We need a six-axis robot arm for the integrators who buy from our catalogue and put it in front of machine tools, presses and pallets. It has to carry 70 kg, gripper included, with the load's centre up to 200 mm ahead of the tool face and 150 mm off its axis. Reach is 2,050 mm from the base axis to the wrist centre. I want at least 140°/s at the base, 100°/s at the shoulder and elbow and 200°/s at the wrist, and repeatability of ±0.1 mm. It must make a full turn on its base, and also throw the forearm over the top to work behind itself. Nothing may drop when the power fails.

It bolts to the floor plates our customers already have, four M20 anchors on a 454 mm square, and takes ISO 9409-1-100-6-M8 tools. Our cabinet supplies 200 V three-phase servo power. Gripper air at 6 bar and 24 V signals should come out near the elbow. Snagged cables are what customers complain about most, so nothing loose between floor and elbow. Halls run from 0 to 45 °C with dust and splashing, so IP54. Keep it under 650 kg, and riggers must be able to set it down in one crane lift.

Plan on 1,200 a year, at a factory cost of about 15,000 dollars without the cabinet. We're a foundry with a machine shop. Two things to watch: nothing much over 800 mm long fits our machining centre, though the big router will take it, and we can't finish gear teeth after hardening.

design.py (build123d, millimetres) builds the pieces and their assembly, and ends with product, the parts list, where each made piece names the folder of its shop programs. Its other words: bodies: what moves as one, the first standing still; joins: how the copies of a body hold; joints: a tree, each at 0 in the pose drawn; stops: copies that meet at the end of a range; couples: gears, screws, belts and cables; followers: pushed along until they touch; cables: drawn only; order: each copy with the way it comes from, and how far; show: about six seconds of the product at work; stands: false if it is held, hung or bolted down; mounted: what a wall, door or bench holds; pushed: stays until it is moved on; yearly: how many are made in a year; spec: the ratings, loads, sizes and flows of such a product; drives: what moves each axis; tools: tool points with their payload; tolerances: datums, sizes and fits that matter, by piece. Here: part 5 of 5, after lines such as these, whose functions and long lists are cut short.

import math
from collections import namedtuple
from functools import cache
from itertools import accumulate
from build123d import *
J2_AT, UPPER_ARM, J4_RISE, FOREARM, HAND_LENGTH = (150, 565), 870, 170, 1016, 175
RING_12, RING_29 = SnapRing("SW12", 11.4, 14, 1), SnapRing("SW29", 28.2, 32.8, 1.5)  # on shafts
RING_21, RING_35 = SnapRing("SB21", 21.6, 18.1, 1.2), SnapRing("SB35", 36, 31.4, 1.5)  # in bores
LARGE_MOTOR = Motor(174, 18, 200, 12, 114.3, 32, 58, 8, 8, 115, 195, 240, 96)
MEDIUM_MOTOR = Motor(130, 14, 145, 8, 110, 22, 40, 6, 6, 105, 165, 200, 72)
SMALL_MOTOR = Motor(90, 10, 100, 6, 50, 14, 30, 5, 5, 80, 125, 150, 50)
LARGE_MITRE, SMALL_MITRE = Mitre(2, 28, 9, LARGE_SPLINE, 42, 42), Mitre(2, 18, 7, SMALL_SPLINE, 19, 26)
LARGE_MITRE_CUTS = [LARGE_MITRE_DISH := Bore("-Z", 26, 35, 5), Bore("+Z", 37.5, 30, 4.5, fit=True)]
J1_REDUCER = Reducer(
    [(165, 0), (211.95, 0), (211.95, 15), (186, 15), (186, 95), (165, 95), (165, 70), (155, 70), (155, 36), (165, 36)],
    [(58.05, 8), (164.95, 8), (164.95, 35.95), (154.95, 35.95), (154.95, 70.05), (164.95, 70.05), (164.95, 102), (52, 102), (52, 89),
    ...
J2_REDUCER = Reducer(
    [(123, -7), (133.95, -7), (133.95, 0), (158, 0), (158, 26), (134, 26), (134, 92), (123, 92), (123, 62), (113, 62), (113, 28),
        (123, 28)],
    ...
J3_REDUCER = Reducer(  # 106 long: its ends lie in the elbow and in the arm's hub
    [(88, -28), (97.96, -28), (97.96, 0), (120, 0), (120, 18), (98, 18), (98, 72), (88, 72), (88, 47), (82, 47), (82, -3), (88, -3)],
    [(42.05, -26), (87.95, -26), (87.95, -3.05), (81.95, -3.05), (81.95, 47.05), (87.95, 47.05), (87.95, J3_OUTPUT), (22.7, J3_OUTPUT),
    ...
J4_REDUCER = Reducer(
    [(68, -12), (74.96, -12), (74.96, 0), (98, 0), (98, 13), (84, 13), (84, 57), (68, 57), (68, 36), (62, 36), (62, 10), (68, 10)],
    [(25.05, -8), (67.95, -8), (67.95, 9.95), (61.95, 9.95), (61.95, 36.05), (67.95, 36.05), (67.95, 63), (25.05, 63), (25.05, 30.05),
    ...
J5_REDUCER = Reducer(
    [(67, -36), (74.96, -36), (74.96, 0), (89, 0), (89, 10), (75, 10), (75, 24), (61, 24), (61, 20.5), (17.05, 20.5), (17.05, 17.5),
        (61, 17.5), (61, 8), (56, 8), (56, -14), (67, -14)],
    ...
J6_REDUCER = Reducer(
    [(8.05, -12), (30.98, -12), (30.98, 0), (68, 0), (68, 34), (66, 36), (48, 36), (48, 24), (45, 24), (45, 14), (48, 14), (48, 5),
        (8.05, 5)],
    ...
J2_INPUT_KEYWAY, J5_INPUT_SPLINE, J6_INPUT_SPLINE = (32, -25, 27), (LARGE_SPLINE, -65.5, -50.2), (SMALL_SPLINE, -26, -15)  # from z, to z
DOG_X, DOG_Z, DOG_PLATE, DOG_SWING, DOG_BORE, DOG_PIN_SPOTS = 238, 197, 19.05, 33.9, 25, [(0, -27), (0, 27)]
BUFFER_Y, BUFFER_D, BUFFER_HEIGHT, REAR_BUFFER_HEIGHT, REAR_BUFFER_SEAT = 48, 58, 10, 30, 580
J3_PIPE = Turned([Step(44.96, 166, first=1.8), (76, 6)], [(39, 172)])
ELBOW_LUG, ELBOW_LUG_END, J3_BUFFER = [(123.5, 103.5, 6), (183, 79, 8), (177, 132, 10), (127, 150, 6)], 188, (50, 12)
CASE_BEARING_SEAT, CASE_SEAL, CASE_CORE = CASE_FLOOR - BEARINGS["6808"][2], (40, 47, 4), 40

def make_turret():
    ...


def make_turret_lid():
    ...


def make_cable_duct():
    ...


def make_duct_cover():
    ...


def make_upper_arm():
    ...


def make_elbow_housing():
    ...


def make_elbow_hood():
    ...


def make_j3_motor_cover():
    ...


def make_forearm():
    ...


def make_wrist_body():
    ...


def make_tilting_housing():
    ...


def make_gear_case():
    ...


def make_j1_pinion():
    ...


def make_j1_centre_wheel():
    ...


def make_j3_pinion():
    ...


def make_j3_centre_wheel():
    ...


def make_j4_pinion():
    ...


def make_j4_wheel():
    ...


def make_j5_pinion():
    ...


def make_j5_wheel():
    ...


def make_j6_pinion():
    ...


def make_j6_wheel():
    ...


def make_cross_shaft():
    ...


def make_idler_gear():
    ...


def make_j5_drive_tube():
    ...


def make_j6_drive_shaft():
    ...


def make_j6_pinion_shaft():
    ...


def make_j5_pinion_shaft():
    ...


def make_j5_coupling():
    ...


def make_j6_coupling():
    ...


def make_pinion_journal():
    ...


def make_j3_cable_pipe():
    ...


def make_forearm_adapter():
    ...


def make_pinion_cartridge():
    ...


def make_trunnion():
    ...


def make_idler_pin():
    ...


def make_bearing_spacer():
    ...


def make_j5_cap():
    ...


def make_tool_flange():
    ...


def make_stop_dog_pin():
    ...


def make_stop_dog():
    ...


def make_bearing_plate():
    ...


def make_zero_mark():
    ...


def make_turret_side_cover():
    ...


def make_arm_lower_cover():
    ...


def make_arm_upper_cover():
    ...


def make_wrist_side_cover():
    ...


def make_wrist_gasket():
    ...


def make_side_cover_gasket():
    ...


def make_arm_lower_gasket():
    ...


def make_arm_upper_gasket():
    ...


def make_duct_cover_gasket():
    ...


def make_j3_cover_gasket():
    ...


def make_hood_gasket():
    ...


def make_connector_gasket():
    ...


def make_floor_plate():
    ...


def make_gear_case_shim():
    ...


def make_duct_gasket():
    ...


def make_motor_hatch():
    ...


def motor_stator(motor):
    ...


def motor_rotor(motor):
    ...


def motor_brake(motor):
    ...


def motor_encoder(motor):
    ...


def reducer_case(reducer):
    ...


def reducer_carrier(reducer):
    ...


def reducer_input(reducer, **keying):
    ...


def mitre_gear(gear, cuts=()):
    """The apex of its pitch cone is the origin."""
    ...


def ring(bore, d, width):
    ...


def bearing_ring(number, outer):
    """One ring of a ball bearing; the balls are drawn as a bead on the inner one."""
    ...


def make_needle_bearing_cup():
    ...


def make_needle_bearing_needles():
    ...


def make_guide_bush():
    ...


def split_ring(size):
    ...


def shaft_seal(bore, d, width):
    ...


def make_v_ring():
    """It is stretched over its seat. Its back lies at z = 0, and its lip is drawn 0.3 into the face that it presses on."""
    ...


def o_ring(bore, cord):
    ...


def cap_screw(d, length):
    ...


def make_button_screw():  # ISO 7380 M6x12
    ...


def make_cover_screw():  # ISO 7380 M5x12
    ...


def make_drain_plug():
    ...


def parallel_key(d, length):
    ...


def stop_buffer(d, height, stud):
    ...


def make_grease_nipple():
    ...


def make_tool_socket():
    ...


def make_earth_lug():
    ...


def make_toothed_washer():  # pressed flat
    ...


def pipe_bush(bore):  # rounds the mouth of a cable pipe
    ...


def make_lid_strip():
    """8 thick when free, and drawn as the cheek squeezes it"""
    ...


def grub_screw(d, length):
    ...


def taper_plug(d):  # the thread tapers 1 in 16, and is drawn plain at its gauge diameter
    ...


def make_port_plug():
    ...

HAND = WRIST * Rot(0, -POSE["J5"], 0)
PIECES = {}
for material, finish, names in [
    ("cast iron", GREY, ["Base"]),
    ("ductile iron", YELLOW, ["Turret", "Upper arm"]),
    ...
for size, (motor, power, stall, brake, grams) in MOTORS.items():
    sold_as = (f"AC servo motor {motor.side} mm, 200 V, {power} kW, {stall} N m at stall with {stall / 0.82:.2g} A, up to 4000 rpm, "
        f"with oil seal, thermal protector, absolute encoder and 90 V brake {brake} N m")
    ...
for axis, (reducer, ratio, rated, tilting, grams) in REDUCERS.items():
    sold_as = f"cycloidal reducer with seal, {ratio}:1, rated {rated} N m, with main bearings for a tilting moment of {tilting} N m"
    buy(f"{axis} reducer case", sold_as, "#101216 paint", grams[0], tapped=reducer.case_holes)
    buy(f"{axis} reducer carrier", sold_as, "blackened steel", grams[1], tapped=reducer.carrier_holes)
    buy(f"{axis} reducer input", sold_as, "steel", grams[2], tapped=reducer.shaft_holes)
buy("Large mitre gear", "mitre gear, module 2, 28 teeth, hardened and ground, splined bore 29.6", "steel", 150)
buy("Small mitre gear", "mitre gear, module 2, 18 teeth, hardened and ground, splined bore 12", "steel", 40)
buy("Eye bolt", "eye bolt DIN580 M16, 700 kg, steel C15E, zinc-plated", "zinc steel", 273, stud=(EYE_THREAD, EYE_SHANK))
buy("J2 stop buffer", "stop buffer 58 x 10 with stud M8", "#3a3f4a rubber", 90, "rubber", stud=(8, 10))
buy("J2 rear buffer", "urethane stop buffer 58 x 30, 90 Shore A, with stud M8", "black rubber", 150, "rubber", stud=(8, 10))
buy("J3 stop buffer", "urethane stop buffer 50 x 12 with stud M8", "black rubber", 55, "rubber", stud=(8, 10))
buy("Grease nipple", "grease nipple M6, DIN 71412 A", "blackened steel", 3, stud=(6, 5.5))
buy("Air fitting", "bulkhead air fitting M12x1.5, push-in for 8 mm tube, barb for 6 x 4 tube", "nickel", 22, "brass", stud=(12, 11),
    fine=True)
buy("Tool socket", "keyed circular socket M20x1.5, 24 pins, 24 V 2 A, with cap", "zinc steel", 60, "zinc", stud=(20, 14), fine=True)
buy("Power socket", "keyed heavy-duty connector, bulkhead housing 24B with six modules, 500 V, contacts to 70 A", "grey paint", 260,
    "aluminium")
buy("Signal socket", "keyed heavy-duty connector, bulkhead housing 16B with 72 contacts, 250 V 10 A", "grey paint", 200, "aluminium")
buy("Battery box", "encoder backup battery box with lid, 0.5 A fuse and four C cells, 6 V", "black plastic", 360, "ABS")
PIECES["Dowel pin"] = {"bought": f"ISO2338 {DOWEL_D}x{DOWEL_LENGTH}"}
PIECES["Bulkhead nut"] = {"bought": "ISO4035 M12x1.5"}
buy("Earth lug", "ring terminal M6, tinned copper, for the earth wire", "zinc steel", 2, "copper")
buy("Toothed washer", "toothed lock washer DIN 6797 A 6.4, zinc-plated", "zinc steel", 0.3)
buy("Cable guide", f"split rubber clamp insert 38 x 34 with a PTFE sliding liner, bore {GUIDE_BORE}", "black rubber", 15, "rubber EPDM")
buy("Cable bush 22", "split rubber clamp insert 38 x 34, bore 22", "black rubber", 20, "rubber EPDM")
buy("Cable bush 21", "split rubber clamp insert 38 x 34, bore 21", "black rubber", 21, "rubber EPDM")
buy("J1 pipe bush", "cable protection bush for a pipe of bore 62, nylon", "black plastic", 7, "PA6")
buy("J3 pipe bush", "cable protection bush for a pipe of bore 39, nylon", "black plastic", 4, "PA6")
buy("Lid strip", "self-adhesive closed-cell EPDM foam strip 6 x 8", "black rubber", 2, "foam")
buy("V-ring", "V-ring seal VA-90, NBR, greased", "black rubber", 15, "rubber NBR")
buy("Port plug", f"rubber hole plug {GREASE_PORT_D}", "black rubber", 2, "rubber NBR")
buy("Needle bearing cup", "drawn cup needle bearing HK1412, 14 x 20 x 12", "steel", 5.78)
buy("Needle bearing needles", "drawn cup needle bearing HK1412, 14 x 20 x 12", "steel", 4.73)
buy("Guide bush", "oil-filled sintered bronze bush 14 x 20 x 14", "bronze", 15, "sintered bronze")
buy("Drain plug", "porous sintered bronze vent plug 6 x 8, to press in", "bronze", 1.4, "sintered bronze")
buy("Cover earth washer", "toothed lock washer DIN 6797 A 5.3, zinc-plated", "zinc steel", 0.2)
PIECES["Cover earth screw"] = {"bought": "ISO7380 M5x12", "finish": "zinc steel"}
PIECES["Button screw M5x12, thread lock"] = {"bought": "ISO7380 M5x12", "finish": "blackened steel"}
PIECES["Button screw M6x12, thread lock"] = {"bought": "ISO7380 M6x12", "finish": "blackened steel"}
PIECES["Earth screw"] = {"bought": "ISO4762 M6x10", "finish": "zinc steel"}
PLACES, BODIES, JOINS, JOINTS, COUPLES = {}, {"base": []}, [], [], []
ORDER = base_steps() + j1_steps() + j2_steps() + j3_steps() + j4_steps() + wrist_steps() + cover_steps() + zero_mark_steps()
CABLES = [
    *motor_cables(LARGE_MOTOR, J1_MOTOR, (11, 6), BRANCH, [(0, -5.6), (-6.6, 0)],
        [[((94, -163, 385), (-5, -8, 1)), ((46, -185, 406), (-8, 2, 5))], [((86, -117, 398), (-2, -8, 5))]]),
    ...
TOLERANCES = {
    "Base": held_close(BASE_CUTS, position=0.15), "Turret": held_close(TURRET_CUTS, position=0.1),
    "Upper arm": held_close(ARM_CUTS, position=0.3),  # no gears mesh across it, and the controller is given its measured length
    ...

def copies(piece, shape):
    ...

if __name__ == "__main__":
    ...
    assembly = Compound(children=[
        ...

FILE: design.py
        *copies("Toothed washer", make_toothed_washer()),  # Toothed washer
        *copies("Earth lug", make_earth_lug()),  # Earth lug
        *copies("Earth screw", cap_screw(6, 10)),  # Earth screw
        *copies("Outlet plug M16x1.5", taper_plug(16)),  # Outlet plug M16x1.5
        *copies("J1 reducer case", reducer_case(J1_REDUCER)),  # J1 reducer case
        *copies("J1 reducer carrier", reducer_carrier(J1_REDUCER)),  # J1 reducer carrier
        *copies("J1 reducer input", reducer_input(J1_REDUCER)),  # J1 reducer input
        *copies("O-ring 360x3", o_ring(360, 3)),  # O-ring 360x3
        *copies("O-ring 69x3", o_ring(69, 3)),  # O-ring 69x3
        *copies("O-ring 8x3", o_ring(8, 3)),  # O-ring 8x3
        *copies("J1 centre wheel", make_j1_centre_wheel()),  # J1 centre wheel
        *copies("Cap screw M6x25, thread lock", cap_screw(6, 25)),  # Cap screw M6x25, thread lock
        *copies("Turret", make_turret()),  # Turret
        *copies("Shaft seal 70x90x10", shaft_seal(70, 90, 10)),  # Shaft seal 70x90x10
        *copies("Spacer ring 80x86x3", ring(80, 86, 3)),  # Spacer ring 80x86x3
        *copies("Bearing 6816 inner ring", bearing_ring("6816", outer=False)),  # Bearing 6816 inner ring
        *copies("Bearing 6816 outer ring", bearing_ring("6816", outer=True)),  # Bearing 6816 outer ring
        *copies("Cap screw M10x30, thread lock", cap_screw(10, 30)),  # Cap screw M10x30, thread lock
        *copies("Stop dog pin", make_stop_dog_pin()),  # Stop dog pin
        *copies("Cap screw M12x30, thread lock", cap_screw(12, 30)),  # Cap screw M12x30, thread lock
        *copies("Stop dog", make_stop_dog()),  # Stop dog
        *copies("Washer 8x40x3", ring(8.4, 40, 3)),  # Washer 8x40x3
        *copies("Cap screw M8x12, thread lock", cap_screw(8, 12)),  # Cap screw M8x12, thread lock
        *copies("Cap screw M16x50, thread lock", cap_screw(16, 50)),  # Cap screw M16x50, thread lock
        *copies("Large motor stator", motor_stator(LARGE_MOTOR)),  # Large motor stator
        *copies("Large motor brake", motor_brake(LARGE_MOTOR)),  # Large motor brake
        *copies("Large motor encoder", motor_encoder(LARGE_MOTOR)),  # Large motor encoder
        *copies("Large motor rotor", motor_rotor(LARGE_MOTOR)),  # Large motor rotor
        *copies("O-ring 120x3", o_ring(120, 3)),  # O-ring 120x3
        *copies("J1 pinion", make_j1_pinion()),  # J1 pinion
        *copies("Cap screw M8x25, thread lock", cap_screw(8, 25)),  # Cap screw M8x25, thread lock
        *copies("Cap screw M12x35, thread lock", cap_screw(12, 35)),  # Cap screw M12x35, thread lock
        *copies("J2 stop buffer", stop_buffer(BUFFER_D, BUFFER_HEIGHT, 8)),  # J2 stop buffer
        *copies("J2 rear buffer", stop_buffer(BUFFER_D, REAR_BUFFER_HEIGHT, 8)),  # J2 rear buffer
        *copies("Grease nipple", make_grease_nipple()),  # Grease nipple
        *copies("Outlet plug M8x1", taper_plug(8)),  # Outlet plug M8x1
        *copies("J2 reducer case", reducer_case(J2_REDUCER)),  # J2 reducer case
        *copies("J2 reducer carrier", reducer_carrier(J2_REDUCER)),  # J2 reducer carrier
        *copies("J2 reducer input", reducer_input(J2_REDUCER, keyed_bore=J2_INPUT_KEYWAY)),  # J2 reducer input
        *copies("O-ring 263x3", o_ring(263, 3)),  # O-ring 263x3
        *copies("O-ring 134x3", o_ring(134, 3)),  # O-ring 134x3
        *copies("Cap screw M12x45, thread lock", cap_screw(12, 45)),  # Cap screw M12x45, thread lock
        *copies("Cap screw M8x80, thread lock", cap_screw(8, 80)),  # Cap screw M8x80, thread lock
        *copies("Upper arm", make_upper_arm()),  # Upper arm
        *copies("Cap screw M10x40, thread lock", cap_screw(10, 40)),  # Cap screw M10x40, thread lock
        *copies("Cap screw M16x45, thread lock", cap_screw(16, 45)),  # Cap screw M16x45, thread lock
        *copies("J3 reducer case", reducer_case(J3_REDUCER)),  # J3 reducer case
        *copies("J3 reducer carrier", reducer_carrier(J3_REDUCER)),  # J3 reducer carrier
        *copies("J3 reducer input", reducer_input(J3_REDUCER)),  # J3 reducer input
        *copies("O-ring 191x3", o_ring(191, 3)),  # O-ring 191x3
        *copies("O-ring 44x3", o_ring(44, 3)),  # O-ring 44x3
        *copies("J3 centre wheel", make_j3_centre_wheel()),  # J3 centre wheel
        *copies("Cap screw M5x20, thread lock", cap_screw(5, 20)),  # Cap screw M5x20, thread lock
        *copies("Elbow housing", make_elbow_housing()),  # Elbow housing
        *copies("Shaft seal 45x62x8", shaft_seal(45, 62, 8)),  # Shaft seal 45x62x8
        *copies("Spacer ring 55x60x3", ring(55, 60, 3)),  # Spacer ring 55x60x3
        *copies("Bearing 6811 inner ring", bearing_ring("6811", outer=False)),  # Bearing 6811 inner ring
        *copies("Bearing 6811 outer ring", bearing_ring("6811", outer=True)),  # Bearing 6811 outer ring
        *copies("Cap screw M10x35, thread lock", cap_screw(10, 35)),  # Cap screw M10x35, thread lock
        *copies("Medium motor stator", motor_stator(MEDIUM_MOTOR)),  # Medium motor stator
        *copies("Medium motor brake", motor_brake(MEDIUM_MOTOR)),  # Medium motor brake
        *copies("Medium motor encoder", motor_encoder(MEDIUM_MOTOR)),  # Medium motor encoder
        *copies("Medium motor rotor", motor_rotor(MEDIUM_MOTOR)),  # Medium motor rotor
        *copies("O-ring 114x3", o_ring(114, 3)),  # O-ring 114x3
        *copies("J3 pinion", make_j3_pinion()),  # J3 pinion
        *copies("Washer 6x28x2", ring(6.4, 28, 2)),  # Washer 6x28x2
        *copies("Cap screw M6x20, thread lock", cap_screw(6, 20)),  # Cap screw M6x20, thread lock
        *copies("J3 stop buffer", stop_buffer(*J3_BUFFER, 8)),  # J3 stop buffer
        *copies("Tool socket", make_tool_socket()),  # Tool socket
        *copies("J3 cable pipe", make_j3_cable_pipe()),  # J3 cable pipe
        *copies("J3 pipe bush", pipe_bush(J3_PIPE.inside[0][0])),  # J3 pipe bush
        *copies("J6 drive shaft", make_j6_drive_shaft()),  # J6 drive shaft
        *copies("Key 4x14", parallel_key(12, 14)),  # Key 4x14
        *copies("J6 wheel", make_j6_wheel()),  # J6 wheel
        *copies("Spacer ring 12x16x3", ring(12, 16, 3)),  # Spacer ring 12x16x3
        *copies("Bearing 6901 inner ring", bearing_ring("6901", outer=False)),  # Bearing 6901 inner ring
        *copies("Bearing 6901 outer ring", bearing_ring("6901", outer=True)),  # Bearing 6901 outer ring
        *copies("Bearing 6001 inner ring", bearing_ring("6001", outer=False)),  # Bearing 6001 inner ring
        *copies("Bearing 6001 outer ring", bearing_ring("6001", outer=True)),  # Bearing 6001 outer ring
        *copies("Bearing plate", make_bearing_plate()),  # Bearing plate
        *copies("Snap ring SW12", split_ring(RING_12)),  # Snap ring SW12
        *copies("Cap screw M5x10, thread lock", cap_screw(5, 10)),  # Cap screw M5x10, thread lock
        *copies("J5 drive tube", make_j5_drive_tube()),  # J5 drive tube
        *copies("Shaft seal 14x20x4", shaft_seal(14, 20, 4)),  # Shaft seal 14x20x4
        *copies("Guide bush", make_guide_bush()),  # Guide bush
        *copies("Bearing 6806 inner ring", bearing_ring("6806", outer=False)),  # Bearing 6806 inner ring
        *copies("Bearing 6806 outer ring", bearing_ring("6806", outer=True)),  # Bearing 6806 outer ring
        *copies("J4 wheel", make_j4_wheel()),  # J4 wheel
        *copies("J4 reducer case", reducer_case(J4_REDUCER)),  # J4 reducer case
        *copies("J4 reducer carrier", reducer_carrier(J4_REDUCER)),  # J4 reducer carrier
        *copies("J4 reducer input", reducer_input(J4_REDUCER)),  # J4 reducer input
        *copies("O-ring 145x3", o_ring(145, 3)),  # O-ring 145x3
        *copies("O-ring 80x3", o_ring(80, 3)),  # O-ring 80x3
        *copies("Spacer ring 30x34x3", ring(30, 34, 3)),  # Spacer ring 30x34x3
        *copies("Key 8x16", parallel_key(30, 16)),  # Key 8x16
        *copies("J5 wheel", make_j5_wheel()),  # J5 wheel
        *copies("Cap screw M6x30, thread lock", cap_screw(6, 30)),  # Cap screw M6x30, thread lock
        *copies("Small motor stator", motor_stator(SMALL_MOTOR)),  # Small motor stator
        *copies("Small motor brake", motor_brake(SMALL_MOTOR)),  # Small motor brake
        *copies("Small motor encoder", motor_encoder(SMALL_MOTOR)),  # Small motor encoder
        *copies("Small motor rotor", motor_rotor(SMALL_MOTOR)),  # Small motor rotor
        *copies("O-ring 54x3", o_ring(54, 3)),  # O-ring 54x3
        *copies("J6 pinion", make_j6_pinion()),  # J6 pinion
        *copies("Washer 5x20x2", ring(5.4, 20, 2)),  # Washer 5x20x2
        *copies("J5 pinion", make_j5_pinion()),  # J5 pinion
        *copies("Pinion journal", make_pinion_journal()),  # Pinion journal
        *copies("Washer 5x15x2", ring(5.4, 15, 2)),  # Washer 5x15x2
        *copies("Cap screw M5x50, thread lock", cap_screw(5, 50)),  # Cap screw M5x50, thread lock
        *copies("J4 pinion", make_j4_pinion()),  # J4 pinion
        *copies("Cap screw M5x70, thread lock", cap_screw(5, 70)),  # Cap screw M5x70, thread lock
        *copies("Forearm adapter", make_forearm_adapter()),  # Forearm adapter
        *copies("Shaft seal 32x45x7", shaft_seal(32, 45, 7)),  # Shaft seal 32x45x7
        *copies("Bearing 69-32 inner ring", bearing_ring("69-32", outer=False)),  # Bearing 69-32 inner ring
        *copies("Bearing 69-32 outer ring", bearing_ring("69-32", outer=True)),  # Bearing 69-32 outer ring
        *copies("Cap screw M8x35, thread lock", cap_screw(8, 35)),  # Cap screw M8x35, thread lock
        *copies("Forearm", make_forearm()),  # Forearm
        *copies("J6 pinion shaft", make_j6_pinion_shaft()),  # J6 pinion shaft
        *copies("Bearing 6801 inner ring", bearing_ring("6801", outer=False)),  # Bearing 6801 inner ring
        *copies("Bearing 6801 outer ring", bearing_ring("6801", outer=True)),  # Bearing 6801 outer ring
        *copies("Pinion cartridge", make_pinion_cartridge()),  # Pinion cartridge
        *copies("O-ring 61x1.5", o_ring(61, 1.5)),  # O-ring 61x1.5
        *copies("Bearing 6906 inner ring", bearing_ring("6906", outer=False)),  # Bearing 6906 inner ring
        *copies("Bearing 6906 outer ring", bearing_ring("6906", outer=True)),  # Bearing 6906 outer ring
        *copies("Shaft seal 30x42x7", shaft_seal(30, 42, 7)),  # Shaft seal 30x42x7
        *copies("Bearing 6906 open inner ring", bearing_ring("6906 open", outer=False)),  # Bearing 6906 open inner ring
        *copies("Bearing 6906 open outer ring", bearing_ring("6906 open", outer=True)),  # Bearing 6906 open outer ring
        *copies("J5 pinion shaft", make_j5_pinion_shaft()),  # J5 pinion shaft
        *copies("Shim ring 30x35x1", ring(30, 35, 1)),  # Shim ring 30x35x1
        *copies("Snap ring SW29", split_ring(RING_29)),  # Snap ring SW29
        *copies("Large mitre gear", mitre_gear(LARGE_MITRE, LARGE_MITRE_CUTS)),  # Large mitre gear
        *copies("Needle bearing cup", make_needle_bearing_cup()),  # Needle bearing cup
        *copies("Needle bearing needles", make_needle_bearing_needles()),  # Needle bearing needles
        *copies("Snap ring SB21", split_ring(RING_21)),  # Snap ring SB21
        *copies("Shim ring 12x15x1", ring(12, 15, 1)),  # Shim ring 12x15x1
        *copies("Small mitre gear", mitre_gear(SMALL_MITRE)),  # Small mitre gear
        *copies("Washer 4x15x2", ring(4.4, 15, 2)),  # Washer 4x15x2
        *copies("Cap screw M4x10, thread lock", cap_screw(4, 10)),  # Cap screw M4x10, thread lock
        *copies("J6 coupling", make_j6_coupling()),  # J6 coupling
        *copies("Set screw M4x6, thread lock", grub_screw(4, 6)),  # Set screw M4x6, thread lock
        *copies("J5 coupling", make_j5_coupling()),  # J5 coupling
        *copies("Set screw M5x8, thread lock", grub_screw(5, 8)),  # Set screw M5x8, thread lock
        *copies("Trunnion", make_trunnion()),  # Trunnion
        *copies("O-ring 62x1.5", o_ring(62, 1.5)),  # O-ring 62x1.5
        *copies("Spacer sleeve 12x16x24", ring(12, 16, 24)),  # Spacer sleeve 12x16x24
        *copies("Cross shaft", make_cross_shaft()),  # Cross shaft
        *copies("Gear case", make_gear_case()),  # Gear case
        *copies("Bearing spacer", make_bearing_spacer()),  # Bearing spacer
        *copies("Access plug M10x1", taper_plug(10)),  # Access plug M10x1
        *copies("Idler pin", make_idler_pin()),  # Idler pin
        *copies("Idler gear", make_idler_gear()),  # Idler gear
        *copies("Bearing 6202 inner ring", bearing_ring("6202", outer=False)),  # Bearing 6202 inner ring
        *copies("Bearing 6202 outer ring", bearing_ring("6202", outer=True)),  # Bearing 6202 outer ring
        *copies("Snap ring SB35", split_ring(RING_35)),  # Snap ring SB35
        *copies("J5 reducer case", reducer_case(J5_REDUCER)),  # J5 reducer case
        *copies("J5 reducer carrier", reducer_carrier(J5_REDUCER)),  # J5 reducer carrier
        *copies("J5 reducer input", reducer_input(J5_REDUCER, spline=J5_INPUT_SPLINE)),  # J5 reducer input
        *copies("O-ring 100x3", o_ring(100, 3)),  # O-ring 100x3
        *copies("O-ring 57x3", o_ring(57, 3)),  # O-ring 57x3
        *copies("J6 reducer case", reducer_case(J6_REDUCER)),  # J6 reducer case
        *copies("J6 reducer carrier", reducer_carrier(J6_REDUCER)),  # J6 reducer carrier
        *copies("J6 reducer input", reducer_input(J6_REDUCER, spline=J6_INPUT_SPLINE)),  # J6 reducer input
        *copies("Wrist body", make_wrist_body()),  # Wrist body
        *copies("Tilting housing", make_tilting_housing()),  # Tilting housing
        *copies("Cap screw M8x20, thread lock", cap_screw(8, 20)),  # Cap screw M8x20, thread lock
        *copies("Cap screw M4x12, thread lock", cap_screw(4, 12)),  # Cap screw M4x12, thread lock
        *copies("Shaft seal 40x47x4", shaft_seal(*CASE_SEAL)),  # Shaft seal 40x47x4
        *copies("Bearing 6808 inner ring", bearing_ring("6808", outer=False)),  # Bearing 6808 inner ring
        *copies("Bearing 6808 outer ring", bearing_ring("6808", outer=True)),  # Bearing 6808 outer ring
        *copies("Cap screw M4x8, thread lock", cap_screw(4, 8)),  # Cap screw M4x8, thread lock
        *copies("Gear case shim", make_gear_case_shim()),  # Gear case shim
        *copies("Spacer ring 15x21x3", ring(15, 21, 3)),  # Spacer ring 15x21x3
        *copies("Washer 6x20x2", ring(6.4, 20, 2)),  # Washer 6x20x2
        *copies("Button screw M6x12, thread lock", make_button_screw()),  # Button screw M6x12, thread lock
        *copies("Cap screw M6x40, thread lock", cap_screw(6, 40)),  # Cap screw M6x40, thread lock
        *copies("Tool flange", make_tool_flange()),  # Tool flange
        *copies("Cap screw M6x16, thread lock", cap_screw(6, 16)),  # Cap screw M6x16, thread lock
        *copies("J5 cap", make_j5_cap()),  # J5 cap
        *copies("Wrist gasket", make_wrist_gasket()),  # Wrist gasket
        *copies("Side cover gasket", make_side_cover_gasket()),  # Side cover gasket
        *copies("Arm lower gasket", make_arm_lower_gasket()),  # Arm lower gasket
        *copies("Arm upper gasket", make_arm_upper_gasket()),  # Arm upper gasket
        *copies("Duct cover gasket", make_duct_cover_gasket()),  # Duct cover gasket
        *copies("J3 cover gasket", make_j3_cover_gasket()),  # J3 cover gasket
        *copies("Hood gasket", make_hood_gasket()),  # Hood gasket
        *copies("Connector gasket", make_connector_gasket()),  # Connector gasket
        *copies("Floor plate", make_floor_plate()),  # Floor plate
        *copies("Drain plug", make_drain_plug()),  # Drain plug
        *copies("Button screw M5x12, thread lock", make_cover_screw()),  # Button screw M5x12, thread lock
        *copies("Cover earth washer", ring(5.3, 9.8, 0.6)),  # Cover earth washer
        *copies("Cover earth screw", make_cover_screw()),  # Cover earth screw
        *copies("Wrist side cover", make_wrist_side_cover()),  # Wrist side cover
        *copies("Cap screw M6x12, thread lock", cap_screw(6, 12)),  # Cap screw M6x12, thread lock
        *copies("Turret lid", make_turret_lid()),  # Turret lid
        *copies("Lid strip", make_lid_strip()),  # Lid strip
        *copies("Turret side cover", make_turret_side_cover()),  # Turret side cover
        *copies("Arm lower cover", make_arm_lower_cover()),  # Arm lower cover
        *copies("Arm upper cover", make_arm_upper_cover()),  # Arm upper cover
        *copies("Port plug", make_port_plug()),  # Port plug
        *copies("Cable duct", make_cable_duct()),  # Cable duct
        *copies("V-ring", make_v_ring()),  # V-ring
        *copies("Duct gasket", make_duct_gasket()),  # Duct gasket
        *copies("Duct cover", make_duct_cover()),  # Duct cover
        *copies("Motor hatch", make_motor_hatch()),  # Motor hatch
        *copies("J3 motor cover", make_j3_motor_cover()),  # J3 motor cover
        *copies("Elbow hood", make_elbow_hood()),  # Elbow hood
        *copies("Zero mark", make_zero_mark()),  # Zero mark
    ])

product = {
    "name": "Six-axis industrial robot arm, 70 kg",
    "yearly": 1200,
    "pieces": PIECES,
    "bodies": BODIES,
    # Dowels, keys, drain plugs, and the bearings and mitre gear on reducer shafts are pressed by their catalogue's oversize, and drawn nominal
    "joins": JOINS,
    "joints": JOINTS,
    # The wrist is a differential: the J5 train also turns with J4, the J6 train with J4 and J5. Each follows its own axis only
    "couples": COUPLES,
    "stops": [{"joint": "stop dog", "at": side * DOG_SWING, "between": ["Stop dog-1", "J1 reducer case-1"]} for side in (1, -1)],
    "followers": [{"joint": "stop dog", "between": ["Stop dog-1", "Stop block-1"], "pushed": True}],

    "drives": [  # rated: the motor's torque x the ratio x 0.8, or the reducer's rating if that is less
        {"joint": "J1", "by": ["Large motor stator-1", "Large motor rotor-1"], "rated": 2400, "peak": 4900, "speed": 160, "brake": True},
        {"joint": "J2", "by": ["Large motor stator-2", "Large motor rotor-2"], "rated": 3250, "peak": 7000, "speed": 120, "brake": True},
        {"joint": "J3", "by": ["Medium motor stator-1", "Medium motor rotor-1"], "rated": 1600, "peak": 3000, "speed": 120, "brake": True},
        {"joint": "J4", "by": ["Small motor stator-3", "Small motor rotor-3"], "rated": 320, "peak": 700, "speed": 225, "brake": True},
        {"joint": "J5", "by": ["Small motor stator-2", "Small motor rotor-2"], "rated": 320, "peak": 700, "speed": 225, "brake": True,
            "with": "J4"},
        {"joint": "J6", "by": ["Small motor stator-1", "Small motor rotor-1"], "rated": 200, "peak": 400, "speed": 225, "brake": True,
            "with": "J5"},  # and with J4
    ],
    "tools": [{"on": "Tool flange-1", "at": (HAND * Pos(HAND_LENGTH, 0, 0)).position, "payload_kg": 70}],
    # Rails. All but the battery's come from the controller's cabinet, whose stop buttons drop the drive contactors and the brake rail.
    #   Motor power: six-axis servo amplifier, 200 V three-phase, by Power socket-1. The windings give 0.82 N m an ampere, and 185 V
    #     at the fastest 3750 rpm. Lasting and peak current: J1, J2 27 and 58 A (4 mm2, 70 A contacts); J3 15 and 27 A (2.5 mm2);
    #     J4, J5, J6 5.5 and 12 A (1 mm2).
    #   Brakes: the amplifier's brake output, 90 V DC, 0.4 A each, by Power socket-1 and a pair in each motor's power cable.
    #   Encoders: the amplifier's six serial inputs, 5 V, 0.3 A each, by Signal socket-1.
    #   Encoder backup: Battery box-1, 6 V, under 1 mA, by the red lead to Signal socket-1 and a pair in each encoder cable.
    #   Tool signals: the controller's inputs and outputs, 24 V, 2 A, by Signal socket-1 to Tool socket-1.
    # Cables, in turn: for each of J1 to J6 power with brake and earth (black) and encoder (grey); tool signals; air at 6 bar (blue);
    # battery (red); earth to base, turret, upper arm and elbow (green), on spot faces. All machined faces are masked from the paint.
    # The single cores of each power or encoder run are drawn as one round cable
    "cables": CABLES,
    # The harness is pulled in before its clamps, the connector plate and the covers are screwed down
    "order": ORDER,
    "show": [
        {"move": {"J1": -45, "J2": 54, "J3": 63, "J5": -20}, "seconds": 1.3},
        {"move": {"J2": 20, "J3": 95, "J5": 0, "J6": 180}, "seconds": 1},
        {"move": {"J1": 70, "J4": 180, "J5": 90, "J6": -180}, "seconds": 1.8},
        {"move": {"J2": 62, "J3": 75, "J5": 84}, "seconds": 0.9},
        {"move": {"J1": 0, "J2": 0, "J3": 0, "J4": 0, "J5": 0, "J6": 0}, "seconds": 1.5},
    ],
    "tolerances": TOLERANCES,
    "stands": False,
    "mounted": ["Base-1"],
    # IP54 holds for motors, plugs and gear rooms. The turret's lid and the J2 motor's hatch have no gaskets
    "spec": {"grams": 560000, "volts": 200, "watts": 2500, "ip": 54, "celsius": [0, 45], "mates": [["Tool flange-1", "PCD 100"]]},
}
